A brand that sells hobby and teaching robots online needs a wheeled humanoid robot chassis. Learners from 14 up fit their own small computer and write the programs.

The figure drives and turns on smooth indoor floors and looks left and right. It notices an obstacle ahead and has a start button on its chest. Its arms should take poses, but they carry nothing. Learners will open it often, lean on its head, pull its arms and twist its ears. It travels assembled, by parcel, and each return eats the margin of several sales.

It is a middle-priced product, so piece cost matters, but a flimsy feel would sink it. We need 10,000 a year. The maker is a plastics moulder with hand-assembly benches. Its presses run one colour at a time, and the benches have screwdrivers and cement but no welding machines.

| Need | Target or limit |
|---|---|
| Height, width | at most 330, 260 mm |
| Depth, arms in any pose | at most 230 mm |
| Mass with battery, without computer | at most 1.2 kg |
| Speed on the level | at least 0.4 m/s |
| Stopping or losing power at full speed | stays upright |
| Head turn | at least 60° each way |
| Supply | 6 V, rechargeable |
| Driving time, computer drawing 1 A | at least 40 min |
| Charging, from USB Type-C | at most 16 h |
| Learner's computer | Raspberry Pi, holes 58 x 49 mm, up to 0.25 kg, 5 V, 2.5 A |
| Speaker that learners may add in the head | 40 mm |
| Push down on the head | 50 N |
| Push on the chest button | 30 N |
| Push on a hand, any direction | 30 N |
| Twist on the head | 2.4 N m |
| Parcel | ordinary goods; 0.8 m drop in its box |

## Design

## What hands do to it

With the computer I allow 1.285 kg, or 12.6 N. Driving needs little force, so the learner's hands set the strength.

- **Head push:** the head stands 22 mm behind the axle and 60 mm ahead of the rear contact. The axle takes 50 x 60 / 82 = 37 N. With its share of the weight, a wheel sees about 22 N. Off the middle it is worse: 50 x 125 / 156 + 4 = 44 N on one wheel at the visor's side, and 50 x 74 / 82 + 5 = 50 N on the caster at its back.
- **Ear twist:** 2.4 N m, thirty times what a small gearmotor may give.
- **Hand push:** 30 N at 115 mm from the shoulder is 3.5 N m.

So the joints must slip or meet a stop before a gearbox feels the load.

## Main choices

| Question | Chosen | Rejected, and why |
|---|---|---|
| Wheels | two driven, one trailing caster | Four driven wheels scrub in turns. On the same 82 mm base, 0.8 x 12.6 N x 41 mm = 0.41 N m, which costs 0.034 N m a wheel of the 0.04 rated, and two more motors. |
| Head | 6:1 gears and a slip clutch | Straight on a gearmotor, it would whip round at 180 rpm, and the 2.4 N m would go into the gearbox. |
| Arms | friction joint, set by hand | Motors would add two gearboxes to protect, for arms that carry nothing. |
| Torso joint | front and rear shells | Left and right shells would run a seam through button, sensor panel and hatch. |
| Battery | five NiMH AA cells | Lithium cells bring dangerous-goods rules to each parcel. |

## Wheels and stance

The common 6 V, 1:80 gearmotor turns at 180 rpm. On a 52 mm tyre that is π x 0.052 x 3 = 0.49 m/s, or 0.43 at the pack's 5.3 V cut-off.

The wheel's middle lies 23.5 mm outside the gearbox face. A 9 mm journal on the hub therefore runs in the outer pod half and takes about 60 % of the wheel's load. The inner half clears the hub by about 1 mm, so only the gearbox and the outer half carry the wheel.

The axle is the front edge of the stance. I estimate that braking at 2.4 m/s² lifts the caster. The firmware must ramp at 1.2, and the motor bridges coast when power fails. A blocked wheel can still pitch the robot forward, and so can a hand on the front of the visor. A skid under each pod's nose catches it, 44 mm ahead of the axle and 2 mm off the floor. One under the tail keeps the pods alike fore and aft. Without the computer, I estimate the centre of mass 27 mm behind the axle and 109 mm up.

- **Blocked wheel:** at 0.49 m/s the robot can lift its centre of mass by 0.49² / (2 x 9.81) = 12 mm. On the wheels alone 4 mm would throw it over; on the skids it takes 19 mm.
- **Hand on the visor:** on the wheels alone, 50 N x 39 mm = 2 N m would meet only 10.2 N x 27 mm = 0.28 N m. The skids touch after 2.6°. The visor's furthest corner is then 49 mm ahead of the axle and the skids are 43 mm ahead, so 50 N x 6 mm = 0.3 N m tips and 10.2 N x 66 mm = 0.67 N m holds.
- **Hand on an ear:** with the head turned by about 60° or more, an ear's tip stands too far ahead, and 50 N on it still tips the robot. That would take skids of about 55 mm, which reach out past the chest and have to be worked out.
- **Hand toward a back corner:** the robot leans over the line from wheel to caster until a tail skid touches, after about 3.3°. The centre of mass is then 44 mm inside the line from skid to caster, so 10.2 N x 44 mm = 0.45 N m holds. Beside the middle, the visor's back rim stands about 10 mm outside that line, and 50 N x 10 mm = 0.5 N m just tips the robot. After backing up, the caster's contact lies 10 mm further forward: about 50 N x 19 mm = 1 N m then meets only 10.2 N x 37 mm = 0.4 N m. The tip of an ear that is turned back by 60° stands 40 mm outside: 50 N x 40 mm = 2 N m. The stance needs a wider back, which has to be worked out.

| Axis | Needs | Has |
|---|---|---|
| Each wheel | (1.285 x 1.2 + 0.03 x 12.6) / 2 x 0.026 = 0.025 N m | 0.04 rated, 0.08 at the 0.8 A limit |
| Head | 0.16 kg x 0.05² x 31 rad/s² (30 rpm in 0.1 s) = 0.012 N m, plus friction | 0.2 rated, 0.4 at the limit |
| Shoulder | 0.04 kg x 9.81 x 0.06 = 0.024 N m | about 0.25 of friction, to be tested |

## A neck that gives way

A 12-tooth pinion drives a 72-tooth gear, module 0.8, that is free on the hollow neck spigot. A clutch fixed to the spigot holds the gear by two sprung nubs in its 36 notches and should slip at 0.5 N m. The gearbox then sees 0.5 / 6 = 0.083 N m; without the clutch it would see 0.4.

The notches need silicone grease with PTFE. Dry, I estimate that the clutch holds 1.5 to 3 N m, so greasing is an inspection point.

A cam that is fast to the head works two limit switches, which therefore stay true after a slip. They trip at about 70°. At 80° the head's floor meets a lug on the collar: 2.4 N m / 16 mm = 150 N, which bends the lug's root, 3.5 x 5.6 mm, to about 16 MPa.

## Shoulders that hold a pose

Each arm's 12 mm stem passes through a closed eye on the front shell. Inside, a retainer squeezes a 12 x 3 O-ring by about a fifth. Because the eye is closed, the back comes off without disturbing the arms.

The eye is the arm's weak spot, so the flank is 4.2 mm thick there. At 3.4 mm I estimate 41 MPa at its bore under 30 N sideways at the hand, and ABS yields at about 42. Bending stress falls with the square of the thickness: 41 x (3.4 / 4.2)² = 27 MPa, just under the 42 / 1.5 = 28 that I allow. But the eye's rear half is only about 4 mm thick at the bore: 41 x (3.4 / 4)² = 30 MPa, over it. That half must grow thicker, unless its ribs are shown to make up for it. Two ribs, 5 mm high, tie the eye's rear half to the chest. The thick flank may show sink marks.

## Pieces and tools

At 10,000 a year everything of our own but the boards is injection moulded. Single-colour presses make each colour a separate piece. Most shell walls are 2 to 2.2 mm, with about 1° of draft on the large faces.

| Pieces | Material | What the process asks |
|---|---|---|
| Torso shells, base, pods, neck deck, head shells, arms, hands, ear frames, button surround | white ABS | the front shell needs five slides, the rear none |
| Sensor panel, hatch, button, collar, nose bezel, arm trim | blue ABS | wells and pegs along the draw |
| Face mask, crown plate | black ABS | a slide for the mask's lug holes |
| Visor; ear cones | blue and red polycarbonate | polished visor mould, hidden gates |
| Nose lens | smoked acrylic | gate at the rim |
| Hubs, spigot, gear, clutch, caster turret and roller, shoulder retainers | acetal | gates clear of teeth, journals and bores |
| Pinion | PA6 | pin gate on its end |
| Tyres | TPE | stripped off the core |
| Two circuit boards | FR4 | etched, machine placed |

Each pod half is alike fore and aft, so one tool serves both sides. The arms are handed and need 14 of the 43 moulded designs.

Bought parts are three gearmotors, switches, connectors, lamps, the pack, O-rings, a caster pin, three washers, 60 tapping screws, and M2 screws with brass inserts for the hatch, which is opened most. The inserts go in hot and the caster pin is pressed in, so the benches need a heated tool and a hand press.

## Power and wires

The 1.8 Ah pack lies low behind the axle. Driving takes 1.3 A and the computer 1 A: 1.8 / 2.3 = 0.78 h. With all motors at their limit and the computer at 2.5 A, the draw is about 4.9 A against a 5 A resettable fuse, so that margin is thin. On a low pack it is 2.4 + 2.5 x 6 / 5.3 = 5.2 A, over what the fuse holds. The controller must cut a stalled motor after half a second, and the fuse has to be tried warm. A charge board behind a USB slot in the back gives 0.18 A for 14 hours.

The pack's wires are 20 AWG, the motors' 26 AWG. Every lead has its own kind of plug; only the two wheels share one. The dome lamp's pair runs down the hollow neck with a slack loop. The computer's lead waits in a pocket of the rear shell. A Raspberry Pi's header has no key, so that plug can be put on wrongly; the red wire marks the corner. A slip can still ruin the computer, so the plug needs a guide that fits the board one way only.

## Building and opening it

1. Fit switch, battery socket, caster and wheel motors to the base.
2. Fit button, panel and driver board to the front shell, and screw it to the base.
3. Fit the arms from outside, their rings and retainers from inside. Drive each shoulder screw, then cement the ball over it.
4. Grease the clutch, build the neck on its deck, and slide the unit in from behind.
5. Add pods and wheels, then the head.
6. Plug in the leads, close the back with four screws, and fit battery and hatch.

Four screws open the back for the computer and two the hatch. The back's screws cut their threads in plain ABS; repeated opening has to be tested, and inserts added if they strip. The cemented shoulder balls make an arm a poor repair.

## Check against the brief

| Target | Verdict |
|---|---|
| Height, width | met: 300, 230 mm |
| Depth | met: about 208 mm with a hand at full reach |
| Mass | met: 1.035 kg |
| Speed | met by working at 6 V: 0.49 x (1 - 0.005 / 0.12) = 0.47 m/s with the rolling load; on a low pack 0.43 less what the load costs, to be tested |
| Upright when stopping | to be tested; depends on the firmware's ramp, with the skids behind it when driving forward |
| Head turn | met: switches trip at 67.5° at the earliest |
| Supply | met: 6 V |
| Driving time | 47 min by working; to be tested |
| Charging | met by working: 1.8 x 1.4 / 0.18 = 14 h |
| Computer | met: four bosses at 58 x 49 mm, 5 V at 2.5 A |
| Speaker | met for room: four posts centre 40 mm; learners must cement the speaker in and add its lead |
| 50 N on the head | missed on the tip of an ear that is turned forward or back, and on the visor's back rim beside the middle, where the push tips the robot; on the visor's front the skids hold it by working. Strength to be tested, and its reserve missed: a corner of the pod opening has an estimated margin of 1.3 where I want 1.5. Its edge must be at least 1.5 / 1.3 = 1.15 times as thick, which the load test has to confirm |
| 30 N on the button | to be tested; the switch and its board take it all, and if they fail the button needs a stop of its own |
| 30 N on a hand | missed by estimate: the eye's rear half has a margin of 42 / 30 = 1.4 where I want 1.5; to be tested once it is thicker |
| 2.4 N m on the head | stop lug holds by working; whole path to be tested |
| Obstacle ahead | infrared pair in the panel; range to be tested |
| Ordinary parcel | met with NiMH |
| 0.8 m drop | to be tested |
| Piece cost | not costed; 43 moulded designs and 60 tapping screws weigh on it |

The skids clear the floor by 2 mm and the caster's turret by 3.2 mm, so thick carpet is out, and so are door sills over 2 mm.

The model that follows doesn't yet have the thicker edge at the pod opening, nor a thicker rear half of the shoulder's eye, nor a guide for the computer's plug, nor skids that reach far enough for the ears, nor a stance that is wide enough at the back. Please don't order the moulds of the pods and the base before reach and stance are settled. The edge should be drawn thicker now; if the load test asks for more, a mould is easily cut deeper there.

design.py (build123d, millimetres) builds the pieces and their assembly, and ends with product, the parts list, where each made piece names the folder of its shop programs. Its other words: bodies: what moves as one, the first standing still; joins: how the copies of a body hold; joints: a tree, each at 0 in the pose drawn; stops: copies that meet at the end of a range; couples: gears, screws, belts and cables; followers: pushed along until they touch; rolls: how it runs on the floor; cables: drawn only; order: each copy with the way it comes from, and how far; show: about six seconds of the product at work; along: threaded on before the wire is fixed; yearly: how many are made in a year; spec: the ratings, loads, sizes and flows of such a product; drives: what moves each axis; tools: tool points with their payload. Part 1 of 3:

FILE: design.py
import functools
import math

from build123d import *


X, Y, Z = Vector(1, 0, 0), Vector(0, 1, 0), Vector(0, 0, 1)
SIDES = (1, -1)  # the robot's left and right; it looks along -y
FAR = 200

# ---------------------------------------------------------------- mouldings and their screws
WALL, RIB, GAP = 2.0, 1.2, 0.2
DRAFT, PIN_DRAFT, RIB_DRAFT = 1.0, 0.75, 0.6  # upright faces lean by these
PILOT, PILOT_DEPTH, CLEAR, BOSS, WELL = 2.05, 15, 2.9, 5.4, 5.5  # for 2.6 tapping screws
SMALL_PILOT, SMALL_CLEAR, SMALL_BOSS, SMALL_WELL = 1.75, 2.5, 4.6, 4.6  # for 2.2 tapping screws
WELL_WALL, NEST = 1.4, 1.0  # a boss nests this deep in the end of its well

# ---------------------------------------------------------------- torso
TORSO_WALL = 2.2
TORSO_SEAM = -4  # y of the joint between the shells
# z, half width, shoulder ledge, y of the front, y of the back, fullness in front and behind
TORSO_ROWS = [
    (8, 38, 0, -36, 72, 7, 8), (8.7, 51, 0, -42, 77.5, 7, 8), (10.5, 61, 0, -48, 81.5, 7, 8), (15, 70, 0, -54.5, 85, 7, 9),
    (23, 76, 0, -59.5, 87.5, 7, 10), (36, 79.5, 0, -63.5, 89, 8, 12), (55, 81, 0, -67, 89.5, 9, 13), (80, 81, 0, -68, 88.5, 10, 14),
    (105, 81, 0, -65.5, 84.5, 9.5, 14), (128, 81, 0, -60.5, 77, 8.5, 14), (150, 81, 0, -53, 65.5, 7.5, 13), (161, 81, 0.2, -47.5, 57.5, 7, 12),
    (166.5, 81.3, 1, -44.5, 53, 6.5, 11), (170, 82.3, 3.7, -42.3, 50.3, 6, 10), (173.5, 84, 6, -40, 47, 5.5, 9), (177.5, 85.5, 6.3, -37, 43, 5, 8.5),
    (182, 86.5, 3.8, -33, 38.5, 5, 8), (185, 85, 1.5, -29.5, 35, 5, 7), (187, 76, 0.5, -27.5, 32.5, 4.5, 6), (188.8, 62, 0, -25.5, 29.5, 4, 5),
    (190.2, 42, 0, -23, 26.5, 3.5, 4), (190.9, 25, 0, -19, 21, 3, 3)]
FLANK, LEDGE, LEDGE_BLEND = 81, (12, 18), 14  # the ledge reaches so far before and behind the seam
EPAULETTE = [(82, 168.3), (92.2, 171.3), (92.2, 178.5), (84, 184)]  # x and z: the ledge's square lip over each shoulder
TONGUE, TONGUE_FROM, TONGUE_TO, REBATE = 1.8, 1.25, 2.15, 1.1  # lap joint, by depth under the skin
UPPER_SCREW, UPPER_MEET = (47, 157.5), -13  # x and z; y where well and boss meet
LOWER_SCREW, LOWER_MEET = (45.5, 53), 54
BELLY_SCREW, BELLY_SEAT, BELLY_PAD = (51, -45), 15.5, 17.7  # x and y; z of the head and of the pad's top
PINHOLE, MIC_AT, CHARGE_LAMP_Z = 1.8, (-38.5, 139.5), 165.5
USB_SLOT, USB_Z = (12.6, 5.4), 158  # the slot's floor lies under the body of a USB Type-C plug, 12.35 x 6.5 at most
COMPUTER_HOLES, COMPUTER_Z, COMPUTER_Y = (58, 49), 100, 68  # bosses for a Raspberry Pi, 58 x 49

# ---------------------------------------------------------------- panel, hatch, chest button
BAND = 41.3  # half width of base, panel and hatch
PANEL_TOP, PANEL_CORNER, PANEL_END = 61, 18, -46
PANEL_EAR, PANEL_EAR_Y = (25, 66.5), -58
SENSOR_X, SENSOR_Z, SENSOR_SEAT = 7.5, 45, -57.5
HATCH_TOP, HATCH_CORNER, HATCH_END = 51, 19, 72
HATCH_SCREW, HATCH_SEAT, HATCH_TAB = (36.3, 25.5), 85, 83
HATCH_RIM = (1.3, 0.4)  # width and depth of the step round its edge
INSERT, INSERT_BOSS = (2, 3, 4), 6.2  # M2 brass inserts take the hatch screws: thread, outside and length
BUTTON_Z, BUTTON_OVAL, SURROUND_OVAL = 129.5, (12.3, 14), (20.3, 22.2)
BUTTON_TOP, BUTTON_DOME, BUTTON_TILT = -63.5, 42, 15
BUTTON_FLANGE_Y, BUTTON_PLAY = -51, 0.5  # the stem stands this far off its switch

# ---------------------------------------------------------------- base and caster
BELLY, BASE_FLAT, BASE_NOSE = 7.8, -30, 10.4
BASE_WALL_X, BASE_WALL_TOP, BASE_WALL_END = 26, 56, 46
GUSSET, BELLY_BOSS, BRACKET_BOTTOM = 2.6, 11, 33  # the brackets that carry the torso
PACK, PACK_Y, PACK_Z = (52, 73, 15), 6, 33  # five AA cells side by side
PACK_PLAY = 0.5
PACK_SOCKET, PACK_LEAD_X = Vector(24, 56, 18), 21  # the battery's socket, with finger room on both sides of its plug
XT30, XT30_PITCH, XT30_GRIP, XT30_WAIST = (10.2, 5.2, 12), 5, 9, (5, 2, 0.7)  # socket, poles, plug; the waist's place, width and depth
RAIL_X, RAIL_END, LIP_Y, LIP_X = 19.5, 51, (12, 20), 22
SWITCH_Y, SWITCH_RECESS, SWITCH_SLOT, SWITCH_Z = -4.5, (21, 11, 2.5), (15.6, 7.2), 15.5
SWITCH_HOLES, SWITCH_KNOB, SWITCH_TRAVEL = 28, (7, 6.6), 8
CASTER_Y, CASTER_D, CASTER_TRAIL, CASTER_SEAT, CASTER_STEM, CASTER_TOP = 55, 26, 5, 17.2, 7, 26
ROLLER_D, ROLLER_W = 13, 4.5
ROLLER_PIN = (2, 12)  # ISO 8745 grooved pin
ROLLER_AT, TURRET_WALL, TURRET_RIM = Vector(0, CASTER_TRAIL, ROLLER_D / 2), 1.6, ROLLER_D + 2.4
WASHER = (3.2, 9, 0.8)  # ISO 7093 M3

# ---------------------------------------------------------------- gearmotor: the TT hobby type
GEARBOX, GEARBOX_NOSE = (36.8, 22.4, 18.8), 11.2
MOTOR_HOLE_AT, MOTOR_HOLES, MOTOR_END = 20.6, 17.5, 52.8
SHAFT_D, SHAFT_FLATS, SHAFT_LENGTH, SHAFT_SEAT, SHAFT_PLAY = 5.4, 3.7, 8.8, 5.8, 0.12
MOTOR_EYE, MOTOR_EYE_D, MOTOR_TAB = Vector(-13.8, 0, -GEARBOX[2] / 2), 2.8, (5, 5, 2.8)  # the hole in the tab at its nose takes a dowel
MOTOR_X = 54.5  # the shaft's face of each wheel motor

# ---------------------------------------------------------------- wheels and pods
AXLE_Y, TRACK, WHEEL_D, TYRE_W, RIM_D = -22, 156, 52, 20, 46.4
AXLE_Z = WHEEL_D / 2
TREADS, TREAD = 22, (15, 4, 0.5)
SLEEVE_D, STUB_END, SPOKES, TYRE_KEY, TYRE_STRETCH = 9, 95, 6, 4, 0.4
POD_SEAM, POD_INNER, POD_R, POD_Z, POD_ROUND = TRACK / 2, 57, 42.6, 24.6, 15
# x, half length, half height, z of the middle
POD_ROWS = [(76.5, 42.65, 42.65, 24.6), (82, 42.4, 42.3, 24.5), (87, 41.3, 40.6, 24), (92, 39, 37.5, 22.8), (96, 35, 33.5, 20.5),
            (98.8, 28, 28, 18), (100.6, 19, 20, 16.5), (101.5, 9, 9.5, 16), (101.75, 1.5, 1.6, 16)]
POD_SOLE, POD_FLAT, POD_RISE = 4, 25, 26  # z and half length of the sole, and the angle of its ends
SKID = (27, 44, 2, 16, 6)  # under nose and tail: start and end from the axle, z of foot and top, and reach to each side of the seam
POD_SLOT = (11.2, 24.5)
POD_SCREWS = [(-33.3, 16), (33.3, 16), (0, 61)]  # y from the axle, z
POD_MOUNT, POD_MOUNT_X = (15, 47.5), 49

# ---------------------------------------------------------------- neck
NECK_Z = 197.2
COLLAR_ROWS = [(178.5, 44.8, 34.7), (184, 44.4, 34.2), (190, 42.7, 32.8), (194, 40.6, 31.2), (NECK_Z, 38.5, 29.4)]  # z and half axes
JOURNAL, JOURNAL_LENGTH, THRUST_D = 24, 23, 28
FLANGE, FLANGE_Z, SPIGOT_SCREW = (36, 32, 2.2), 3.4, 8.6
NECK_LUG, NECK_SCREW = (22, 8), (7, 4.5)  # the head is screwed to a lug on the flange: its width and height, the screws' x and height
MODULE, GEAR_TEETH, PINION_TEETH, SHIFT, GEAR_W = 0.8, 72, 12, 0.4, 6
PINION_BEARING, CENTRES = 135, MODULE * (GEAR_TEETH + PINION_TEETH) / 2
PINION_AT = X.rotate(Axis.Z, PINION_BEARING) * CENTRES
GEAR_Z, SPIGOT_LENGTH = NECK_Z - JOURNAL_LENGTH, JOURNAL_LENGTH + WALL + 0.1
# Slip clutch: two acetal arms of 7 N/mm hold their nubs in the gear's greased notches, and let go at 0.5 N m, 0.1 at the gearmotor.
CLUTCH_R, NOTCHES, NOTCH, CLUTCH_WEB = 24.7, 36, 0.8, 18
CLUTCH_ARM = (2, 3.8, 32.5)  # thickness, height and free angle
DECK_Z, DECK_T, DECK_HALF, DECK_Y = 157, 2.2, 40.5, (-36, 42)
DECK_POST_X, DECK_POST_Z, DECK_RIB_X, DECK_BEAM = 35, 172, 33, (1.7, 9)
DECK_LUG, DECK_FIT = (45, 149), 0.1  # x and z of the screws that hold the deck to the chest; the play of the collar's posts in it
PAN, PAN_STOP, HEAD_TURN = 75, 80, -33.5  # each way to the cam's top and to the stop, and how the head stands
PAN_LUG = (14.3, 17.8, 3.2)  # the stop on the collar: its radii and height
LIMIT_BODY, LIMIT_HOLES, LIMIT_R = (10.2, 19.8, 6.4), 9.5, 23.6  # a subminiature micro switch, Omron SS size
LIMIT_BEARINGS, LIMIT_HOLE_LINE = (-45, -135), 7.3
LIMIT_MIDDLE = 7.5 - LIMIT_HOLES / 2  # its plunger stands 7.5 from the far hole, so the body lies to one side of the bearing
LIMIT_FREE, LIMIT_PRESSED = 9.3, 7.6  # its plunger's tip from the holes; it trips at 8.4 +-0.5, some 10 degrees before the stop
CAM_R, CAM_LIFT, CAM_RAMP = LIMIT_R + LIMIT_HOLE_LINE - LIMIT_PRESSED, 2, 12
CAM_LEAF, CAM_ROOT = 1.5, 18  # the cam is fast within this angle of its middle; its ends are leaves of 9 N/mm that give when a plunger bottoms

# ---------------------------------------------------------------- head, from its centre
HEAD_Z, HEAD_R, HEAD_ARC, HEAD_END, HEAD_FLOOR = 240, 52.4, 88, 52.5, -42.2
FLAT_WALL = 2.6  # of the head's ends and floor
VISOR_R, VISOR_ARC, VISOR_HALF, VISOR_BACK = 60, 63.5, 47.5, 30.2
GOGGLE = [(0, 22), (7, 21), (14, 17), (24, 8.5), (34, 0.5), (41, -2.5), (45.5, -1), (VISOR_HALF, 4)]  # the visor's lower edge, x and z
CREST = [(0, -48.5), (10, -49), (19, -49.8), (28, -49.3), (34, -46), (37.5, -38), (37.5, -20), (33, 10), (20, 30), (0, 36)]  # its raised field, x and y
STUD_X, STUD_Z, STUD_R, STUD_HIGH = 29, 22, 4, 0.3  # two studs in its corners
MASK_R, MASK_ARC, MASK_TOP, MASK_HALF, MASK_BACK = 52, 70, 29.5, VISOR_HALF - 0.3, WALL + 0.3
CROWN_Z, CROWN, CROWN_Y, POST_X, POST_Y, POST_TOP = 35, (70, 38), -3, 27, -14, 41.7
LAMP_AT, LAMP_PITCH = Vector(0, 0, CROWN_Z + 8), 2.5
BROW_R, BROW_Y, BROW_LEAN = 54.2, -2.4, 9
GRILLE_Y, GRILLE_TILT, GRILLE_TOP, GRILLE_PITCH, GRILLE_GAP, GRILLE_HOLE = 48.2, 3.5, 8, 4.2, 2.6, 2.2
GRILLE_ROWS = (3, 6, 6, 7, 7, 6, 4, 1)  # holes each side of the middle
SPEAKER_D, SPEAKER_Z = 40, -5  # seat for a 40 mm speaker
HEAD_SCREW_X, HEAD_SCREW_Z = 44, (14, -28)
EAR_KEY_Z, FACE_BOSS_END = -24, -12
NOSE_Z, NOSE_Y, BEZEL_D, BARREL_D, LENS_D, NOSE_HOLE = 4.5, -56.5, 28.6, 22.4, 18, 19
BEZEL_RIM = -HEAD_R - 0.1
EAR_STEPS = [(52.7, 34.8), (59, 30.2), (65.3, 24.9), (71, 19.5)]  # x and radius: seam, red band from and to, red tip from
EAR_TIP, EAR_BRIDGES, EAR_STUB = 81.8, [(-90, 5.6), (76, 2.4), (104, 2.4), (90, 2.4)], 5.4
EAR_FRAME_T, EAR_EYE, EAR_CONE_D = 1.5, EAR_STEPS[3][1] - 1.1, 64.6

# ---------------------------------------------------------------- arms: x outward, y back and z up from the shoulder's axis
SHOULDER_Z, ARM_PITCH, ARM_RANGE = 147, 12, (-91, 18.8)  # the arm swings from the shoulder ledge until its cuff meets the pod
BALL_R, BALL_X, BALL_BASE = 19.3, 81, 82.6
ELBOW, ELBOW_R, ELBOW_PEG = Vector(98, -25.8, -21), 14.2, 3.5  # the ball is two caps with a seam
LINK_W, LINK_INNER, STRAP_W = 17, 83, 12
LINK_RIM, LINK_WEB = [(-12, 90.7), (22, 98.5), (28, 106)], 1.6  # along the link, and x; the web along its middle
ARM_FACE, ARM_ROLL, COVER_T = 101, 12, 3  # the forearm's outer face: x at the shoulder's height, and its lean
ROOT, WRIST = (-27, 16.5, -13.4, -29), (-84, 24, -18.8, -57)  # y, thickness, top, bottom
CUFF = (4.5, 1.2)  # the band round the wrist: its width, and how far it stands proud
TOP_SLOPE, TOP_ARCH = 0.27, 0.05  # the forearm's top falls toward the body, and swells
ARM_SCREWS = [(-60, -27.5), (-60, -39.8)]
HAND_TOP, HAND_BOTTOM, PALM_END, THUMB_END, FINGER_END = -23.2, -51.5, -90, -96, -103
FINGER_DEPTH, THUMB_DEPTH, THUMB_BOTTOM, HAND_DRAFT = 11.8, 15, -37, 1.5  # depths under the forearm's outer face
FIN_Y, FIN_HEIGHTS = (-40, -77), (1.6, 3.7, 4.4, 3.7, 1.4)
FINS = [((-18, -22.2), (-21.5, -29)), ((-23, -27), (-30.8, -39)), ((-27.8, -32), (-40.8, -48))]  # top and bottom of each, at both ends
FIN_PEGS = [(-52, -21.8), (-69, -41.3)]
STEM_D, STEM_BORE, STEM_SEAT, KEY_D, KEY_FLATS, KEY_END = 12, 7.2, 74.4, 7.4, 5.6, 68.9
SHOULDER_WALL, SHOULDER_BAND = 4.2, (-22, 16)  # the flank is thicker between these heights
SHOULDER_EYE = 30  # a closed eye on the front shell bears the stem, so the back comes off without touching it
EYE_RIB = (10.3, 5)  # two ribs beside the retainer tie the eye's rear half to the chest: their distance from the axis and their height
RETAINER, RING_CORD = (19, 3, 15), 3  # a disc squeezes an O-ring 12 x 3 against the eye by a fifth

# ---------------------------------------------------------------- driver board
BOARD, BOARD_CORNER, BOARD_Z, BOARD_Y, BOARD_HOLES = (72, 64, 1.6), 3, 111, -41.7, (64, 40)
# JST series: pitch, wall beyond the end poles, width, height, and height with the plug
SERIES = {"VH": (3.96, 2.9, 9.7, 9.7, 16.5), "XH": (2.5, 2.45, 5.75, 7, 9.8), "PH": (2, 1.95, 4.5, 6, 8)}
# Series, ways and place of each socket. Only the two wheels share a kind of plug.
SOCKETS = {"left motor": ("XH", 2, -24, -26), "right motor": ("XH", 2, 24, -26), "head motor": ("XH", 3, -12.5, -26), "supply": ("VH", 4, 4, -26),
           "sensors": ("PH", 5, -27, 11), "limits": ("PH", 4, -13.5, 11), "lamp": ("PH", 2, -2.5, 11), "charger": ("PH", 3, 8, 11), "computer": ("XH", 4, 22, 11)}
VH_PIN, VH_ROW, VH_PEG, VH_PEG_AT = 1.7, 0.35, 1.45, (-1.5, 3.4)  # the supply socket's holes: its pins off its middle, its peg from pin 1
CHARGER, CHARGER_Y, CHARGER_SCREW = (62, 14, 1.6), 50.2, (27, 47.5)  # the charge board, under two ears of the neck deck
CHARGER_SOCKET = ("PH", 3, 17, -3)
USB, USB_MOUTH = (8.94, 6.8, 3.26), 57.6  # USB Type-C receptacle
COMPUTER_PLUG, HEADER_PITCH = (12.7, 5.1, 14), 2.54  # for pins 1 to 10 of a Raspberry Pi's header
PLUG_POCKET, PLUG_PARKED = 73, 80  # a tapered pocket in the back keeps that plug until a computer is fitted: y of its mouth and of the plug's face
TACT, TACT_HIGH, TACT_TRAVEL = (12, 3.8, 7), 7.3, 0.5  # the chest button's switch: width, height, and its plunger's diameter
BUTTON_STEM_Y, BUTTON_TRAVEL = BOARD_Y - TACT_HIGH - BUTTON_PLAY, BUTTON_PLAY + TACT_TRAVEL
LAMP_SEAT = 5.1  # for 5 mm lamps
LEAD, COMPUTER_LEAD, SUPPLY_LEAD, LEAD_BEND = 1.2, 1.6, 1.8, 5.4  # 26, 22 and 20 AWG


# ================================================================ features
def tan(degrees):
    return math.tan(math.radians(degrees))


def peg(start, way, length, d, draft=RIB_DRAFT):
    """A round post or cored hole, d across at its start, that widens along way by its draft."""
    plane = Plane(origin=start, z_dir=way)
    return Solid.make_cone(d / 2, d / 2 + length * tan(draft), length, plane) if draft else Solid.make_cylinder(d / 2, length, plane)


def pilot(mouth, way, depth=PILOT_DEPTH, d=PILOT):
    """The cored hole for a tapping screw: it narrows by its draft, and is d across where the thread grips."""
    return peg(mouth, way, depth, d + 0.1, -PIN_DRAFT)


def block(xs=(-FAR, FAR), ys=(-FAR, FAR), zs=(-FAR, 2 * FAR)):
    return Solid.make_box(*(abs(b - a) for a, b in (xs, ys, zs)), Plane(origin=(min(xs), min(ys), min(zs))))


def rib(xs, ys, zs, along, draft=RIB_DRAFT):
    """A drafted block. Along the named axis its span runs from tip to root; the other two spans hold at the tip."""
    spans, k = (xs, ys, zs), "xyz".index(along)
    (a0, a1), (b0, b1), ends = sorted(spans[k - 2]), sorted(spans[k - 1]), []
    for at, more in zip(spans[k], (0, abs(spans[k][1] - spans[k][0]) * tan(draft))):
        corners = [(at, a0 - more, b0 - more), (at, a1 + more, b0 - more), (at, a1 + more, b1 + more), (at, a0 - more, b1 + more)]
        ends.append(Wire.make_polygon([c[3 - k:] + c[:3 - k] for c in corners]))
    return Solid.make_loft(ends, ruled=True)


def ball(centre, r):
    return Solid.make_sphere(r, Plane(origin=centre, z_dir=X), -90, 90)


def oval_prism(half_axes, z, ys, draft=0.0):
    """An upright oval that widens from the first y to the second by its draft."""
    with BuildPart() as prism:
        for y in ys if draft else [max(ys)]:
            with BuildSketch(Plane.XZ.offset(-y)), Locations((0, z)):
                Ellipse(*(a + abs(y - ys[0]) * tan(draft) for a in half_axes))
        if draft:
            loft()
        else:
            extrude(amount=max(ys) - min(ys))
    return prism.part


def flatted(plane, d, flats, length, draft=0):
    """A shaft end or its socket, with two flats."""
    with BuildPart() as key:
        with BuildSketch(plane):
            Circle(d / 2)
            Rectangle(2 * d, flats, mode=Mode.INTERSECT)
        extrude(amount=length, taper=-draft)
    return key.part


def turned(points, plane=Plane.XZ, axis=Axis.Z):
    with BuildPart() as body:
        with BuildSketch(plane):
            Polygon(*points, align=None)
        revolve(axis=axis)
    return body.part


def sector(radii, angles, z):
    """The outline of a piece of a level ring; its angles count from +y."""
    inner, outer = ([Y.rotate(Axis.Z, angle) * r + Z * z for angle in (angles[0], sum(angles) / 2, angles[1])] for r in radii)
    return Wire([Edge.make_three_point_arc(*inner), Edge.make_line(inner[2], outer[2]), Edge.make_three_point_arc(*outer[::-1]), Edge.make_line(outer[0], inner[0])])


def open_slot(seat, way):
    """A notch for a screw along y, open toward way, in a lug whose front face lies at the seat."""
    slot = rib((seat.X - CLEAR / 2 - 0.02, seat.X + CLEAR / 2 + 0.02), (seat.Y - 1, seat.Y + WALL + 1), (seat.Z, seat.Z + way.Z * 6), "z", DRAFT)
    return [peg(seat - Y, Y, WALL + 2, CLEAR, 0), slot]


def motor_dowel(eye, way, length):
    """A dowel that enters the eye at a gearmotor's nose along way, and the rib that braces it."""
    tip = eye + way * (MOTOR_TAB[2] / 2 + 1)
    with BuildPart() as dowel:
        add([peg(tip, -way, 0.5, MOTOR_EYE_D - 1.15, 45), peg(tip - way * 0.5, -way, length + MOTOR_TAB[2] / 2 + 0.5, MOTOR_EYE_D - 0.15)])
        start, end = eye - way * (MOTOR_TAB[2] / 2 + GAP), eye - way * length
        if way.Z:
            add(rib((eye.X - RIB / 2, eye.X + RIB / 2), (eye.Y - 4.5, eye.Y + 4.5), (start.Z, end.Z), "z"))
        else:
            add(rib((start.X, end.X), (eye.Y - RIB / 2, eye.Y + RIB / 2), (eye.Z - 4.5, eye.Z + 4.5), "x"))
    return dowel.part


def left_or_right(left, side):
    with BuildPart() as piece:
        add(left)
        if side < 0:
            mirror(about=Plane.YZ, mode=Mode.REPLACE)
    return piece.part


# ================================================================ lofted skins
def blend(rows, s):
    """The row at s (0 for the first, 1 for the second ...), on curves that pass through the given rows and never overshoot them."""
    steps = [math.hypot(b[0] - a[0], b[1] + b[2] - a[1] - a[2]) for a, b in zip(rows, rows[1:])]
    rates = [[(v - u) / h for u, v in zip(a, b)] for a, b, h in zip(rows, rows[1:], steps)]
    slopes = [rates[0], *([2 * p * q / (p + q) if p * q > 0 else 0 for p, q in zip(a, b)] for a, b in zip(rates, rates[1:])), rates[-1]]
    k = min(max(int(s), 0), len(steps) - 1)
    t, h = s - k, steps[k]
    return [(1 + 2 * t) * (1 - t) ** 2 * a + t * (1 - t) ** 2 * h * p + t * t * (3 - 2 * t) * b + t * t * (t - 1) * h * q
            for a, b, p, q in zip(rows[k], rows[k + 1], slopes[k], slopes[k + 1])]


def torso_section(side, s, count=48):
    """Points of the front (-1) or rear (1) half of the torso's level section at row s, from flank to flank."""
    z, half, ledge, front, back, *full = blend(TORSO_ROWS, s)
    below, above = blend(TORSO_ROWS, s - 0.3), blend(TORSO_ROWS, s + 0.3)
    depth, n = (back - TORSO_SEAM, full[1]) if side > 0 else (TORSO_SEAM - front, full[0])
    lean = min(math.tan(math.radians(DRAFT)) * depth * math.hypot(1, (above[1] - below[1]) / (above[0] - below[0])), 0.5 * half)
    points = []
    for k in range(count + 1):
        turn = math.pi * k / count + 0.13 * math.sin(4 * math.pi * k / count)
        c, r = math.cos(turn), abs(math.sin(turn))
        c, r = (v / (abs(c) ** n + r ** n) ** (1 / n) for v in (c, r))
        fade = min(max((depth * r - LEDGE[side > 0]) / LEDGE_BLEND, 0), 1)
        points.append(Vector(c * (half - lean * r + ledge * (1 - 0.08 * r) * (1 - fade * fade * (3 - 2 * fade))), TORSO_SEAM + side * depth * r, z))
    return points


@functools.cache
def torso(side, inset=0.0):
    """The front (-1) or rear (1) half of the torso as a solid, inset under its skin. It runs on a little past the seam."""
    last, wires = len(TORSO_ROWS) - 1, []
    for s in (k / 2 for k in range(2 * last + 1)):
        here, below, above = (torso_section(side, s + d) for d in (0, -0.05, 0.05))
        points = []
        for k, p in enumerate(here):
            along = here[min(k + 1, len(here) - 1)] - here[max(k - 1, 0)]
            points.append(p - along.cross(above[k] - below[k]).normalized() * side * inset)
        if s in (0, last):
            points = [Vector(p.X, p.Y, points[0].Z) for p in points]
        for end, near in ((0, 1), (-1, -2)):
            way = points[end] - points[near]
            points[end] = points[near] + way * ((TORSO_SEAM - side * (0.5 + inset / 4) - points[near].Y) / way.Y)
        wires.append(Wire([Edge.make_spline(points, parameters=list(range(len(points)))), Edge.make_line(points[-1], points[0])]))
    return Solid.make_loft(wires)


SEAM_PLANE = Plane(origin=(0, TORSO_SEAM, 0), x_dir=X, z_dir=Y)


def seam_face(side, inset):
    with BuildPart() as half:
        add(torso(side, inset))
        split(bisect_by=SEAM_PLANE, keep=Keep.TOP if side > 0 else Keep.BOTTOM)
    return half.faces().filter_by(GeomType.PLANE).sort_by(SortBy.AREA)[-1]


def doorway(top, corner, ys, more=0.0, draft=0.0):
    """The band of the skin that panel, base and hatch fill: round at its top corners, and drafted from the first y to the second."""
    ends = []
    for y, grow in zip(ys, (more, more + abs(ys[1] - ys[0]) * tan(draft))):
        with BuildSketch(Plane.XZ.offset(-y)) as end:
            RectangleRounded(2 * (BAND + grow), 2 * (top + grow), corner + grow)
        ends.append(end.sketch.wire())
    return Solid.make_loft(ends, ruled=True)


def band_opening(side):
    top, corner, y = (HATCH_TOP, HATCH_CORNER, 91) if side > 0 else (PANEL_TOP, PANEL_CORNER, -69)
    return doorway(top, corner, (y, TORSO_SEAM - 3 * side), GAP, 0.55)


@functools.cache
def collar_body(inset=0.0, below=0.0):
    """The collar as a solid; below draws its skirt on downward."""
    rows = [(COLLAR_ROWS[0][0] - below, *COLLAR_ROWS[0][1:]), *COLLAR_ROWS[1:-1], (NECK_Z - max(inset, 0) * 0.99, *COLLAR_ROWS[-1][1:])]
    with BuildPart() as body:
        for (z, a, b), steep in zip(rows, (1, 1.02, 1.08, 1.15, 0.5 if inset > 0 else 1.2)):
            with BuildSketch(Plane.XY.offset(z)):
                Ellipse(a - inset * steep, b - inset * steep)
        loft()
    return body.part


@functools.cache
def pod_bowl(side, inset=0.0, past=0.0):
    """The inner half of a pod before its sole is cut, about the axle's y; past draws it on outward."""
    with BuildPart() as bowl:
        length = POD_SEAM - POD_INNER - inset
        add(peg((side * (POD_SEAM + past), 0, POD_Z), -side * X, length + past, 2 * (POD_R - inset + past * tan(2)), -2))
        fillet(bowl.faces().sort_by(Axis.X)[0 if side > 0 else -1].edges(), POD_ROUND - inset)
    return bowl.part


def pod_opening(side):
    return Pos(0, AXLE_Y, 0) * pod_bowl(side, -0.3, 50)


def shoulder_eye(side, more=0.0):
    """The round outline of the eye that bears an arm; with more, the rear shell's notch for it."""
    return peg((side * (FLANK - 5), TORSO_SEAM, SHOULDER_Z), side * X, 10, SHOULDER_EYE + 2 * more, 0)


def shoulder_bore(side):
    mouth = Vector(side * (FLANK - 0.6), TORSO_SEAM, SHOULDER_Z)
    return peg(mouth - side * X * 4, side * X, 4, STEM_D + 0.2) + peg(mouth, side * X, 1.2, STEM_D + 0.2 + 8 * tan(RIB_DRAFT), 35)


def epaulette(side, flank, inset=0.0):
    """The front (-1) or rear (1) half of the lip over a shoulder; with an inset, the hollow behind it."""
    (x0, z0), (x1, z1), (_, z2), (x3, z3) = EPAULETTE
    ends = []
    for reach in (-0.4 - inset, LEDGE[side > 0] - inset):
        less = inset + reach * tan(1.5)
        corners = [(x0 - inset, z0 + less * 0.75), (x1 - less, z1 + less * 0.75), (x1 - less, z2 - less * 0.55), (x3 - inset, z3 - less * 0.55)]
        outline = Wire.make_polygon([(flank * x, TORSO_SEAM + side * reach, z) for x, z in corners])
        ends.append(outline.fillet_2d(0.8, outline.vertices().sort_by(Axis.X)[::flank][2:]))
    return Solid.make_loft(ends, ruled=True)


def without_lap(less=0.0):
    """The lap joint leaves out both shoulders, from under the eye to over the ledge."""
    return [block((s * (FLANK - 5 + less), s * FAR), zs=(SHOULDER_Z - SHOULDER_EYE / 2 - 1 + less, FAR)) for s in SIDES]


def shoulder_pads(side):
    """The thickened flanks of the front (-1) or rear (1) shell, which bear the arms, and the webs that tie the upper screws to its top."""
    heights, (x, z) = [SHOULDER_Z + h for h in SHOULDER_BAND], UPPER_SCREW
    pads = [rib((s * (FLANK - SHOULDER_WALL), s * 90), (TORSO_SEAM - side * 1.5, side * 80), heights, "y", DRAFT) for s in SIDES]
    return pads + [rib((s * x - RIB / 2, s * x + RIB / 2), (TORSO_SEAM + side * 22, side * 80), (z, NECK_Z), "y") for s in SIDES]


def eye_ribs():
    """Two level ribs inside each shoulder, from the rim of its eye to the chest."""
    away, high = EYE_RIB
    tip = TORSO_SEAM + math.sqrt((SHOULDER_EYE / 2) ** 2 - (away + RIB) ** 2) - 0.3
    levels = [(SHOULDER_Z + up * away, SHOULDER_Z + up * (away + RIB)) for up in SIDES]
    return [rib((s * (FLANK - SHOULDER_WALL - high), s * (FLANK - 2)), (tip, -80), zs, "y") for s in SIDES for zs in levels]


def deck_ribs(tip, root):
    """Two upright ribs whose notches take an edge of the neck deck."""
    edge, way = (DECK_Y[1], 1) if root > tip else (DECK_Y[0], -1)
    with BuildPart() as ribs:
        add([rib((s * DECK_RIB_X, s * (DECK_RIB_X + RIB)), (tip, root), (DECK_Z - 4, DECK_Z + DECK_T + 4), "y") for s in SIDES])
        add(rib((-60, 60), (edge + way * 0.3, tip - way), (DECK_Z - 0.05, DECK_Z + DECK_T + 0.05), "y", 1.5), mode=Mode.SUBTRACT)
        add(rib((-60, 60), (tip + way * 2, tip - way), (DECK_Z, DECK_Z + DECK_T), "y", 35), mode=Mode.SUBTRACT)  # the lead-in
    return ribs.solids()


def both(x, y, z):
    return [Vector(s * x, y, z) for s in SIDES]


UPPER_BOSSES = both(UPPER_SCREW[0], UPPER_MEET, UPPER_SCREW[1])
LOWER_BOSSES = both(LOWER_SCREW[0], LOWER_MEET, LOWER_SCREW[1])
BELLY_HEADS = both(*BELLY_SCREW, BELLY_SEAT)
PANEL_BOSSES = both(PANEL_EAR[0], PANEL_EAR_Y, PANEL_EAR[1])
HATCH_BOSSES = both(HATCH_SCREW[0], HATCH_TAB, HATCH_SCREW[1])
DECK_BOSSES = both(DECK_LUG[0], DECK_Y[0], DECK_LUG[1])
BOARD_BOSSES = [p for s in SIDES for p in both(BOARD_HOLES[0] / 2, BOARD_Y, BOARD_Z + s * BOARD_HOLES[1] / 2)]
COMPUTER_BOSSES = [p for s in SIDES for p in both(COMPUTER_HOLES[0] / 2, COMPUTER_Y, COMPUTER_Z + s * COMPUTER_HOLES[1] / 2)]


def skin_y(side, z):
    """Where the middle of the chest or the back lies at that height."""
    return min((blend(TORSO_ROWS, k / 20) for k in range(20 * len(TORSO_ROWS) - 20)), key=lambda row: abs(row[0] - z))[4 if side > 0 else 3]


def cored_to_skin(side, boss):
    """A boss's pilot hole, down to the level of the wall, or as far as its core pin may reach."""
    return pilot(boss, side * Y, min(abs(skin_y(side, boss.Z) - boss.Y) - 2.2, PILOT_DEPTH))


def make_torso_front():
    with BuildPart() as room:
        add([torso(-1, TORSO_WALL), *(epaulette(-1, s, TORSO_WALL) for s in SIDES)])
        add([peg(p, -Y, 45, BOSS) for p in UPPER_BOSSES + DECK_BOSSES + BOARD_BOSSES + PANEL_BOSSES], mode=Mode.SUBTRACT)
        add([*deck_ribs(DECK_Y[0] + 5, -60), *shoulder_pads(-1), *eye_ribs()], mode=Mode.SUBTRACT)
        add([rib((p.X - 4.2, p.X + 4.2), (p.Y + 4.2, -65), (0, BELLY_PAD - 0.1), "y") for p in BELLY_HEADS], mode=Mode.SUBTRACT)
    with BuildPart() as shell:
        add([torso(-1), *(epaulette(-1, s) for s in SIDES)])
        add(room.part, mode=Mode.SUBTRACT)
        split(bisect_by=SEAM_PLANE, keep=Keep.BOTTOM)
        with BuildPart():  # the tongue of the lap joint
            extrude(seam_face(-1, TONGUE_FROM), TONGUE, dir=Y)
            extrude(seam_face(-1, TONGUE_TO), TONGUE, dir=Y, mode=Mode.SUBTRACT)
            add(without_lap(), mode=Mode.SUBTRACT)
        for s in SIDES:  # the rear half of each eye
            wall = rib((s * (FLANK - SHOULDER_WALL + 0.2), s * (FLANK - 0.25)), (TORSO_SEAM + SHOULDER_EYE / 2 + 1, TORSO_SEAM - 1), (SHOULDER_Z - SHOULDER_EYE, SHOULDER_Z + SHOULDER_EYE), "y")
            add(wall & shoulder_eye(s))
        add([brace & block(ys=(TORSO_SEAM - 1, FAR)) for brace in eye_ribs()])
        add([band_opening(-1), collar_body(-GAP, 3), oval_prism([a + GAP for a in SURROUND_OVAL], BUTTON_Z, (-70, -46))], mode=Mode.SUBTRACT)
        add([tool for s in SIDES for tool in (pod_opening(s), shoulder_bore(s))], mode=Mode.SUBTRACT)
        add([cored_to_skin(-1, p) for p in UPPER_BOSSES + DECK_BOSSES + BOARD_BOSSES + PANEL_BOSSES], mode=Mode.SUBTRACT)
        add([tool for p in BELLY_HEADS for tool in (peg(p, -Z, 10, WELL), peg(p, Z, 5, CLEAR, 0))], mode=Mode.SUBTRACT)
        add(peg((MIC_AT[0], -45, MIC_AT[1]), -Y, 20, PINHOLE, 0), mode=Mode.SUBTRACT)
    return shell.part


def screw_well(boss, way, length, nest=NEST, play=GAP):
    """The tube of a screw well whose end takes the tip of a boss, and the holes in it."""
    tube = peg(boss - way * nest, way, length, WELL + 2 * WELL_WALL)
    holes = [peg(boss + way * WALL, way, length, WELL), peg(boss - way, way, WALL + 2, CLEAR, 0)]
    return tube, holes + ([peg(boss, -way, nest + 1, BOSS + play, 3)] if nest else [])


def plug_pocket(more, draft):
    a, b = (size / 2 + more for size in COMPUTER_PLUG[:2])
    return rib((-a, a), (PLUG_POCKET, 95), (COMPUTER_Z - b, COMPUTER_Z + b), "y", draft)


def make_torso_rear():
    wells = [screw_well(p, Y, 85) for p in UPPER_BOSSES] + [screw_well(p, Y, 45) for p in LOWER_BOSSES]
    with BuildPart() as room:
        add([torso(1, TORSO_WALL), *(epaulette(1, s, TORSO_WALL) for s in SIDES)])
        add([tube for tube, holes in wells] + [peg(p, Y, 25, BOSS) for p in COMPUTER_BOSSES], mode=Mode.SUBTRACT)
        add([*deck_ribs(DECK_Y[1] - 5, 70), *shoulder_pads(1)], mode=Mode.SUBTRACT)
        add(plug_pocket(RIB, RIB_DRAFT) - plug_pocket(0.03, -RIB_DRAFT), mode=Mode.SUBTRACT)
        add([rib((s * BAND, s * (BAND + 2.2)), (HATCH_TAB - WALL, 95), (HATCH_SCREW[1] - 4, HATCH_SCREW[1] + 4), "y") for s in SIDES], mode=Mode.SUBTRACT)
    with BuildPart() as shell:
        add([torso(1), *(epaulette(1, s) for s in SIDES)])
        add(room.part, mode=Mode.SUBTRACT)
        split(bisect_by=SEAM_PLANE, keep=Keep.TOP)
        with BuildPart(mode=Mode.SUBTRACT):  # the rebate of the lap joint
            extrude(seam_face(1, REBATE), TONGUE + GAP, dir=Y)
            add(without_lap(GAP), mode=Mode.SUBTRACT)
            add(block(xs=(-60, 60), zs=(100, 170)), mode=Mode.SUBTRACT)
        add([peg(p - Y * NEST, Y, TORSO_SEAM - UPPER_MEET + NEST, WELL + 2 * WELL_WALL) for p in UPPER_BOSSES])
        add([band_opening(1), collar_body(-GAP, 3)], mode=Mode.SUBTRACT)
        add([tool for s in SIDES for tool in (pod_opening(s), shoulder_eye(s, GAP))], mode=Mode.SUBTRACT)
        for s, p in zip(SIDES, HATCH_BOSSES):  # tabs for the hatch screws
            add([block((s * (HATCH_SCREW[0] - 3.5), s * (BAND + 2)), (HATCH_TAB - WALL, HATCH_TAB), (p.Z - 3.5, p.Z + 3.5)), peg(p - Y * 6, Y, 4.5, INSERT_BOSS)])
        add([hole for tube, holes in wells for hole in holes] + [peg(p, -Y, 10, INSERT[1], 0) for p in HATCH_BOSSES], mode=Mode.SUBTRACT)
        add([cored_to_skin(1, p) for p in COMPUTER_BOSSES], mode=Mode.SUBTRACT)
        with BuildSketch(Plane.XZ.offset(-45)):
            with Locations((0, USB_Z)):
                RectangleRounded(*USB_SLOT, 0.5)
            with Locations((0, CHARGE_LAMP_Z)):
                Circle(PINHOLE / 2)
        extrude(amount=-25, mode=Mode.SUBTRACT)
    return shell.part


SENSOR_SEATS = both(SENSOR_X, SENSOR_SEAT, SENSOR_Z)


def make_sensor_panel():
    with BuildPart() as room:
        add(torso(-1, TORSO_WALL))
        add([peg(p, -Y, 12, 7.6, DRAFT) for p in SENSOR_SEATS], mode=Mode.SUBTRACT)
        add([rib((p.X - 3.5, p.X + 3.5), (p.Y + WALL, -70), (PANEL_TOP - WALL, PANEL_TOP + 1), "y") for p in PANEL_BOSSES], mode=Mode.SUBTRACT)
    with BuildPart() as panel:
        add(doorway(PANEL_TOP, PANEL_CORNER, (-70, PANEL_END), 0, 0.55))
        add(torso(-1), mode=Mode.INTERSECT)
        add(room.part, mode=Mode.SUBTRACT)
        for p in PANEL_BOSSES:  # ears
            with BuildSketch(Plane.XZ.offset(-p.Y)):
                with Locations((p.X, p.Z)):
                    Circle(3.3)
                    Rectangle(6.6, p.Z - PANEL_TOP + 1.5, align=(Align.CENTER, Align.MAX))
                    Circle(CLEAR / 2, mode=Mode.SUBTRACT)
            extrude(amount=-WALL)
        add([hole for p in SENSOR_SEATS for hole in (peg(p, -Y, 3, LAMP_SEAT, 0), peg(p - Y * 3, -Y, 9, LAMP_SEAT, DRAFT))], mode=Mode.SUBTRACT)
    return panel.part


def make_hatch():
    with BuildPart() as room:
        add(torso(1, TORSO_WALL))
        add([peg(p, Y, 10, SMALL_WELL + 2.4) for p in HATCH_BOSSES], mode=Mode.SUBTRACT)
        ribs = [rib((s * 14, s * (14 + RIB)), (PACK_Y + PACK[1] + PACK_PLAY, 95), (PACK_Z + 2, PACK_Z + PACK[2] - 2), "y") for s in SIDES]
        add(ribs, mode=Mode.SUBTRACT)  # they keep the battery in
    with BuildPart() as hatch:
        add(doorway(HATCH_TOP, HATCH_CORNER, (92, HATCH_END), -0.2, 0.55))
        add(torso(1, HATCH_RIM[1]), mode=Mode.INTERSECT)
        add(doorway(HATCH_TOP, HATCH_CORNER, (92, HATCH_END), -0.2 - HATCH_RIM[0], 0.55) & torso(1))
        add(room.part, mode=Mode.SUBTRACT)
        for p in HATCH_BOSSES:
            add([peg((p.X, HATCH_SEAT, p.Z), Y, 10, SMALL_WELL), peg(p, Y, 5, SMALL_CLEAR, 0)], mode=Mode.SUBTRACT)
    return hatch.part


def make_button_surround():
    def oval(half_axes, more, ys=(-70, -46), draft=0.0):
        return oval_prism([a + more for a in half_axes], BUTTON_Z, ys, draft)

    with BuildPart() as flange:
        add(oval(SURROUND_OVAL, 2.5))
        add(torso(-1, TORSO_WALL + 0.03), mode=Mode.INTERSECT)
    with BuildPart() as room:
        add(torso(-1, TORSO_WALL + 1.1))
        add(oval(BUTTON_OVAL, 1.7, (BUTTON_FLANGE_Y, -70), DRAFT), mode=Mode.SUBTRACT)  # the button's guide
    with BuildPart() as surround:
        add(oval(SURROUND_OVAL, 0))
        add(torso(-1), mode=Mode.INTERSECT)
        add(flange.part)
        add(room.part, mode=Mode.SUBTRACT)
        add(oval(BUTTON_OVAL, 0.03, draft=DRAFT), mode=Mode.SUBTRACT)
    return surround.part


def button_cap(inset, back):
    centre = Vector(0, BUTTON_TOP, 0) + Y.rotate(Axis.X, -BUTTON_TILT) * BUTTON_DOME
    with BuildPart() as cap:
        add(oval_prism([a - inset - GAP for a in BUTTON_OVAL], 0, (-70, back), DRAFT))
        add(ball(centre, BUTTON_DOME - inset), mode=Mode.INTERSECT)
    return cap.part


def make_button():
    with BuildPart() as room:
        add(button_cap(1.6, -45))
        add(peg((0, BUTTON_STEM_Y, 0), -Y, 20, 2.6), mode=Mode.SUBTRACT)
    with BuildPart() as button:
        add(button_cap(0, BUTTON_FLANGE_Y))
        add(oval_prism([a + 1.6 for a in BUTTON_OVAL], 0, (BUTTON_FLANGE_Y, BUTTON_FLANGE_Y + 1.5)))
        add(peg((0, BUTTON_STEM_Y, 0), -Y, 2, 2.6))
        add(room.part, mode=Mode.SUBTRACT)
    return button.part


# ================================================================ base, caster, wheels
MOTOR_BOSSES = [p for s in SIDES for p in both(MOTOR_X - GEARBOX[2], AXLE_Y + MOTOR_HOLE_AT, AXLE_Z + s * MOTOR_HOLES / 2)]
MOTOR_EYES = both(MOTOR_X + MOTOR_EYE.Z, AXLE_Y + MOTOR_EYE.X, AXLE_Z)
POD_BOSSES = [p for s in SIDES for p in both(POD_MOUNT_X, AXLE_Y + s * POD_MOUNT[0], POD_MOUNT[1])]
SWITCH_BOSSES = both(SWITCH_HOLES / 2, SWITCH_Y, SWITCH_Z)


def outward(point):
    return X * math.copysign(1, point.X)


def above_floor(lift, half=FAR, ends=(-FAR, FAR)):
    """All that lies above the base's underside, lifted: flat, and turned up toward the panel."""
    with BuildPart() as room:
        with BuildSketch(Plane.YZ):
            with BuildLine():
                flat = Line((FAR, BELLY + lift), (BASE_FLAT, BELLY + lift))
                nose = TangentArc(flat @ 1, (PANEL_END - 2, BASE_NOSE + lift + 0.7), tangent=(-1, 0))
                Polyline(nose @ 1, (-FAR, (nose @ 1).Y), (-FAR, FAR), (FAR, FAR), flat @ 0)
            make_face()
        extrude(amount=half, both=True)
        add(block(ys=ends), mode=Mode.INTERSECT)
    return room.part


def beside_floor(side):
    """All that lies beyond an edge of the floor, with draft from below."""
    return rib((side * (BAND + 0.5), side * 80), (-80, 100), (LOWER_SCREW[1] + 3, 0), "z")


def lip_window(side):
    return rib((side * (LIP_X - 0.3), side * (BASE_WALL_X + 4)), LIP_Y, (BELLY + WALL - 0.03, PACK_Z + PACK[2] + PACK_PLAY), "x")


def socket_cradle():
    """Two cheeks and two saddles for the battery's socket; a key on each cheek takes the push and pull of the plug."""
    (x, y, z), (width, high, length), (waist, wide, deep) = PACK_SOCKET, XT30, XT30_WAIST
    half, seat, top = width / 2 + 0.05, z - high / 2, z + high / 2 - 0.5
    with BuildPart() as cradle:
        for s in SIDES:
            add(rib((x + s * (half + 0.1), x + s * (half + 1.5)), (y + 1, y + length - 1), (top, 0), "z"))
            add(rib((x + s * (half - deep + 0.1), x + s * (half + 1)), (y + waist + 0.15, y + waist + wide - 0.15), (top - 0.5, 0), "z"))
        add([rib((x - half - 1, x + half + 1), (y + k, y + k + RIB), (seat, 0), "z") for k in (1.5, length - 1.5 - RIB)])
    return cradle.part

def make_base():
    floor, wall, front = BELLY + WALL, BASE_WALL_X, BELLY_SCREW[1]
    recess_x, recess_y, recess_z = SWITCH_RECESS[0] / 2, SWITCH_RECESS[1] / 2, BELLY + SWITCH_RECESS[2]
    with BuildPart() as base:
        add(above_floor(0, BAND, (PANEL_END + GAP, HATCH_END - GAP)))
        for s in SIDES:  # the floor thins toward its edges, as draft for the side cores
            add(above_floor(WALL + 0.2).rotate(Axis((0, 0, floor), Y), s * RIB_DRAFT), mode=Mode.SUBTRACT)
        with BuildPart():  # what stands on the floor
            for s in SIDES:
                add(rib((s * (wall + 0.5), s * (wall + 1.9)), (front + 0.5, BASE_WALL_END - 1), (BASE_WALL_TOP, 0), "z"))
                gussets = [rib((s * (wall + 1), s * (BAND + 2)), (y - GUSSET, y), (top, 0), "z") for y, top in ((front + GUSSET, BASE_WALL_TOP - 1), (BASE_WALL_END, LOWER_SCREW[1] + 2))]
                add([gusset - beside_floor(s) for gusset in gussets])
                add(rib((s * RAIL_X, s * (RAIL_X + RIB)), (PACK_Y - 2, RAIL_END), (PACK_Z, 0), "z"))
                add(rib((s * RAIL_X, s * (RAIL_X + RIB)), (PACK_Y - 7, PACK_Y - GAP), (PACK_Z + PACK[2] - 3, 0), "z"))
            add([peg(p, -Z, 12, SMALL_BOSS) for p in SWITCH_BOSSES])
            add(socket_cradle())
            add(rib((-recess_x - 1.6, recess_x + 1.6), (SWITCH_Y - recess_y - 1.6, SWITCH_Y + recess_y + 1.6), (recess_z + WALL, 0), "z", 10))
            add([peg((0, CASTER_Y, CASTER_SEAT + WALL), -Z, 15, CASTER_D + 1 + 2 * WALL, DRAFT), peg((0, CASTER_Y, CASTER_TOP), -Z, 8, CASTER_STEM + 4)])
            add(above_floor(WALL / 2, ends=(PANEL_END + GAP, FAR)), mode=Mode.INTERSECT)
        for s, head, boss in zip(SIDES, BELLY_HEADS, LOWER_BOSSES):
            top, rear = BELLY_PAD + BELLY_BOSS, BASE_WALL_END
            add([rib((s * (BAND - 3), head.X), (front, front + GUSSET), (top, BELLY_PAD), "z"), peg((head.X, head.Y, top), -Z, BELLY_BOSS, BOSS + 0.6)])
            add([rib((s * (BAND - 3), boss.X), (rear - GUSSET, rear), (boss.Z + 2, boss.Z - 2), "z"), peg(boss, -Y, boss.Y - rear + GUSSET + 0.3, BOSS, 0)])
            add(rib((s * BAND, boss.X + s * 1.5), (rear - GUSSET + 0.3, rear - 0.3), (BRACKET_BOTTOM, boss.Z), "z") & beside_floor(s))
            add(rib((boss.X - 0.7, boss.X + 0.7), (rear - 1, boss.Y - NEST - 1), (BRACKET_BOTTOM + 5, boss.Z), "z"))
            add([peg((head.X, head.Y, BELLY_PAD), Z, BELLY_BOSS, PILOT, 0), peg(boss, -Y, 8, PILOT, 0)], mode=Mode.SUBTRACT)
            lip = PACK_Z + PACK[2] + PACK_PLAY  # a lip over the battery, with a window under it
            add(block((s * LIP_X, s * (wall + 1)), (LIP_Y[0] + 0.5, LIP_Y[1] - 0.5), (lip - 0.1, lip + WALL)))
            add(lip_window(s), mode=Mode.SUBTRACT)
        add([motor_dowel(p, outward(p), abs(p.X) - wall - 1) for p in MOTOR_EYES])
        for p in MOTOR_BOSSES + POD_BOSSES:
            add(peg(p, -outward(p), abs(p.X) - wall - 1, BOSS))
            add(pilot(p, -outward(p), min(abs(p.X) - wall - 1.8, PILOT_DEPTH)), mode=Mode.SUBTRACT)
        add(rib((-recess_x + 0.6, recess_x - 0.6), (SWITCH_Y - recess_y + 0.6, SWITCH_Y + recess_y - 0.6), (recess_z, 0), "z", 14), mode=Mode.SUBTRACT)
        add(block((-SWITCH_SLOT[0] / 2, SWITCH_SLOT[0] / 2), (SWITCH_Y - SWITCH_SLOT[1] / 2, SWITCH_Y + SWITCH_SLOT[1] / 2)), mode=Mode.SUBTRACT)
        add([peg(p, -Z, SWITCH_Z - floor + 0.6, SMALL_PILOT, 0) for p in SWITCH_BOSSES], mode=Mode.SUBTRACT)
        add([peg((0, CASTER_Y, CASTER_SEAT), -Z, 15, CASTER_D + 1, DRAFT), peg((0, CASTER_Y, CASTER_SEAT), Z, 12, CASTER_STEM + 0.25, -PIN_DRAFT)], mode=Mode.SUBTRACT)
    return base.part


def turret_dome(inset=0.0):
    with BuildPart() as dome:
        add(peg((0, 0, TURRET_RIM + inset), -Z, TURRET_RIM - 3.2, CASTER_D - 2 * inset, -DRAFT))
        fillet(dome.edges().filter_by(GeomType.CIRCLE).sort_by(Axis.Z)[0], 6 - inset)
    return dome.part


def roller_slot(more=0.0):
    half, r = ROLLER_W / 2 + 0.3 + more, ROLLER_D / 2 + more
    return rib((-half, half), (ROLLER_AT.Y - r - 0.4, ROLLER_AT.Y + r + 0.1), (TURRET_RIM - TURRET_WALL + more, 0), "z")


def axle_hole():
    """The seat of the roller's pin, and the wider way to it."""
    d, length = ROLLER_PIN
    return [peg(ROLLER_AT - X * length / 2, X, length, d - 0.02, 0), peg(ROLLER_AT + X * length / 2, X, 25, d + GAP, DRAFT)]


def make_caster_turret():
    """About its swivel axis, z from the floor; the roller trails along +y."""
    half, roof, pin = ROLLER_W / 2 + 0.3, TURRET_RIM - TURRET_WALL, ROLLER_AT
    with BuildPart() as room:
        add(turret_dome(TURRET_WALL))
        add(rib((-half - 1.6, half + 1.6), (-5, 15), (roof + 1.6, 0), "z"), mode=Mode.SUBTRACT)
        add(rib((-15, 15), (pin.Y - 2.1, pin.Y + 2.1), (pin.Z + 2.3, 0), "z"), mode=Mode.SUBTRACT)
    with BuildPart() as turret:
        add(turret_dome())
        add(room.part, mode=Mode.SUBTRACT)
        add([peg((0, 0, CASTER_SEAT), -Z, CASTER_SEAT - roof - 1, 2 * half + 3, 0), peg((0, 0, CASTER_SEAT), Z, CASTER_TOP + 0.3 - CASTER_SEAT, CASTER_STEM, -PIN_DRAFT)])
        chamfer(turret.edges().sort_by(Axis.Z)[-1], 0.4)
        add(roller_slot(), mode=Mode.SUBTRACT)
        add([*axle_hole(), pilot((0, 0, CASTER_TOP + 0.3), -Z, CASTER_TOP + 0.3 - TURRET_RIM)], mode=Mode.SUBTRACT)
    return turret.part


def make_caster_roller():
    with BuildPart() as roller:
        Cylinder(ROLLER_D / 2, ROLLER_W)
        fillet(roller.edges().filter_by(GeomType.CIRCLE), 1.8)
        add([turned([(2.5, s * ROLLER_W / 2), (2.8, s * 1.3), (3.9, s * 1.3), (4.2, s * ROLLER_W / 2)]) for s in SIDES], mode=Mode.SUBTRACT)
        Hole(ROLLER_PIN[0] / 2 + 0.1)
    return roller.part


def shaft_seat(end):
    """The socket for a gearmotor's shaft, which ends at that z."""
    return flatted(Plane.XY.offset(end - SHAFT_SEAT), SHAFT_D + SHAFT_PLAY, SHAFT_FLATS + SHAFT_PLAY, SHAFT_SEAT)


def tyre_key(radius, width):
    """A gap in the hub's ridge, and the lug of the tyre that fills it."""
    return block((radius, radius + 1.5), (-width / 2, width / 2), (-1.95, 1.95))


def make_hub():
    """About the middle of its rim, +z outward."""
    r, w, shaft_end = RIM_D / 2, TYRE_W / 2 - 0.5, MOTOR_X + SHAFT_LENGTH - POD_SEAM
    mouth, stub = MOTOR_X + 1.4 - POD_SEAM, STUB_END - POD_SEAM
    with BuildPart() as hub:
        add(turned([(r - 0.15, -w), (r, -1.8), (r + 0.7, -1), (r + 0.7, 1), (r, 1.8), (r - 0.15, w), (r - 1.6, w), (r - 1.8, 1), (0, 1),
                    (0, -1), (r - 1.8, -1), (r - 1.6, -w)]))
        add([peg((0, 0, mouth), Z, -mouth, SLEEVE_D), peg((0, 0, stub), -Z, stub, SLEEVE_D)])
        chamfer([hub.edges().sort_by(Axis.Z)[k] for k in (0, -1)], 0.4)
        with PolarLocations(0, SPOKES):
            add(rib((SLEEVE_D / 2 - 0.5, r - 1.2), (-RIB / 2, RIB / 2), (-6, 0), "z"))
            add(tyre_key(r, TYRE_KEY), mode=Mode.SUBTRACT)
        add([shaft_seat(shaft_end), peg((0, 0, shaft_end - SHAFT_SEAT), -Z, 3, SHAFT_D + GAP, 10)], mode=Mode.SUBTRACT)
        add([peg((0, 0, shaft_end), Z, 3, SMALL_CLEAR, 0), peg((0, 0, shaft_end + WALL), Z, 40, SMALL_WELL + 0.4)], mode=Mode.SUBTRACT)
    return hub.part


def make_tyre():
    r, bore, w = WHEEL_D / 2, (RIM_D - TYRE_STRETCH) / 2, TYRE_W / 2
    with BuildPart() as tyre:
        with BuildSketch(Plane.XZ):
            with BuildLine():
                crown = ThreePointArc((r - 0.7, -w), (r, 0), (r - 0.7, w))
                Polyline(crown @ 1, (bore - 0.15, w), (bore, 1.9), (bore + 0.7, 1.1), (bore + 0.7, -1.1), (bore, -1.9), (bore - 0.15, -w), crown @ 0)
            make_face()
        revolve(axis=Axis.Z)
        with BuildPart(mode=Mode.PRIVATE) as tread:
            with BuildSketch(Plane.YZ.offset(r - 2)):
                Ellipse(TREAD[1] / 2, TREAD[0] / 2)
            extrude(amount=3)
            add(Pos(-TREAD[2], 0, 0) * tyre.part, mode=Mode.SUBTRACT)
            add(block(xs=(0, r - 1.5)), mode=Mode.SUBTRACT)
        with PolarLocations(0, TREADS, 180 / TREADS):
            add(tread.part, mode=Mode.SUBTRACT)
        with PolarLocations(0, SPOKES):
            add(tyre_key(RIM_D / 2 + 0.02, TYRE_KEY - 0.05))
    return tyre.part


@functools.cache
def pod_dome(inset=0.0):
    """The outer half of the left pod before its sole is cut."""
    with BuildPart() as dome:
        for s in (k / 2 for k in range(2 * len(POD_ROWS) - 1)):
            (x, a, b, z), before, after = (blend(POD_ROWS, s + d) for d in (0, -0.05, 0.05))
            out = Vector(before[1] - after[1], after[0] - before[0]).normalized()
            with BuildSketch(Plane.YZ.offset(x - inset * out.X - (inset / 4 if s == 0 else 0))), Locations((0, z)):
                Ellipse(a - inset * out.Y, b - inset * out.Y + 0.001, rotation=0)
        loft()
    return dome.part


def above_sole(way, inset=0.0):
    """All that lies above a pod's sole, drafted from the seam outward (1) or inward (-1)."""
    ends = []
    for reach in (-5, 30):
        z, flat = POD_SOLE + inset + reach * tan(DRAFT), POD_FLAT - inset * tan(POD_RISE / 2)
        rise = z + (60 - flat) * tan(POD_RISE)
        ends.append(Wire.make_polygon([(POD_SEAM + way * reach, y, h) for y, h in ((-60, 90), (-60, rise), (-flat, z), (flat, z), (60, rise), (60, 90))]))
    return Solid.make_loft(ends, ruled=True)
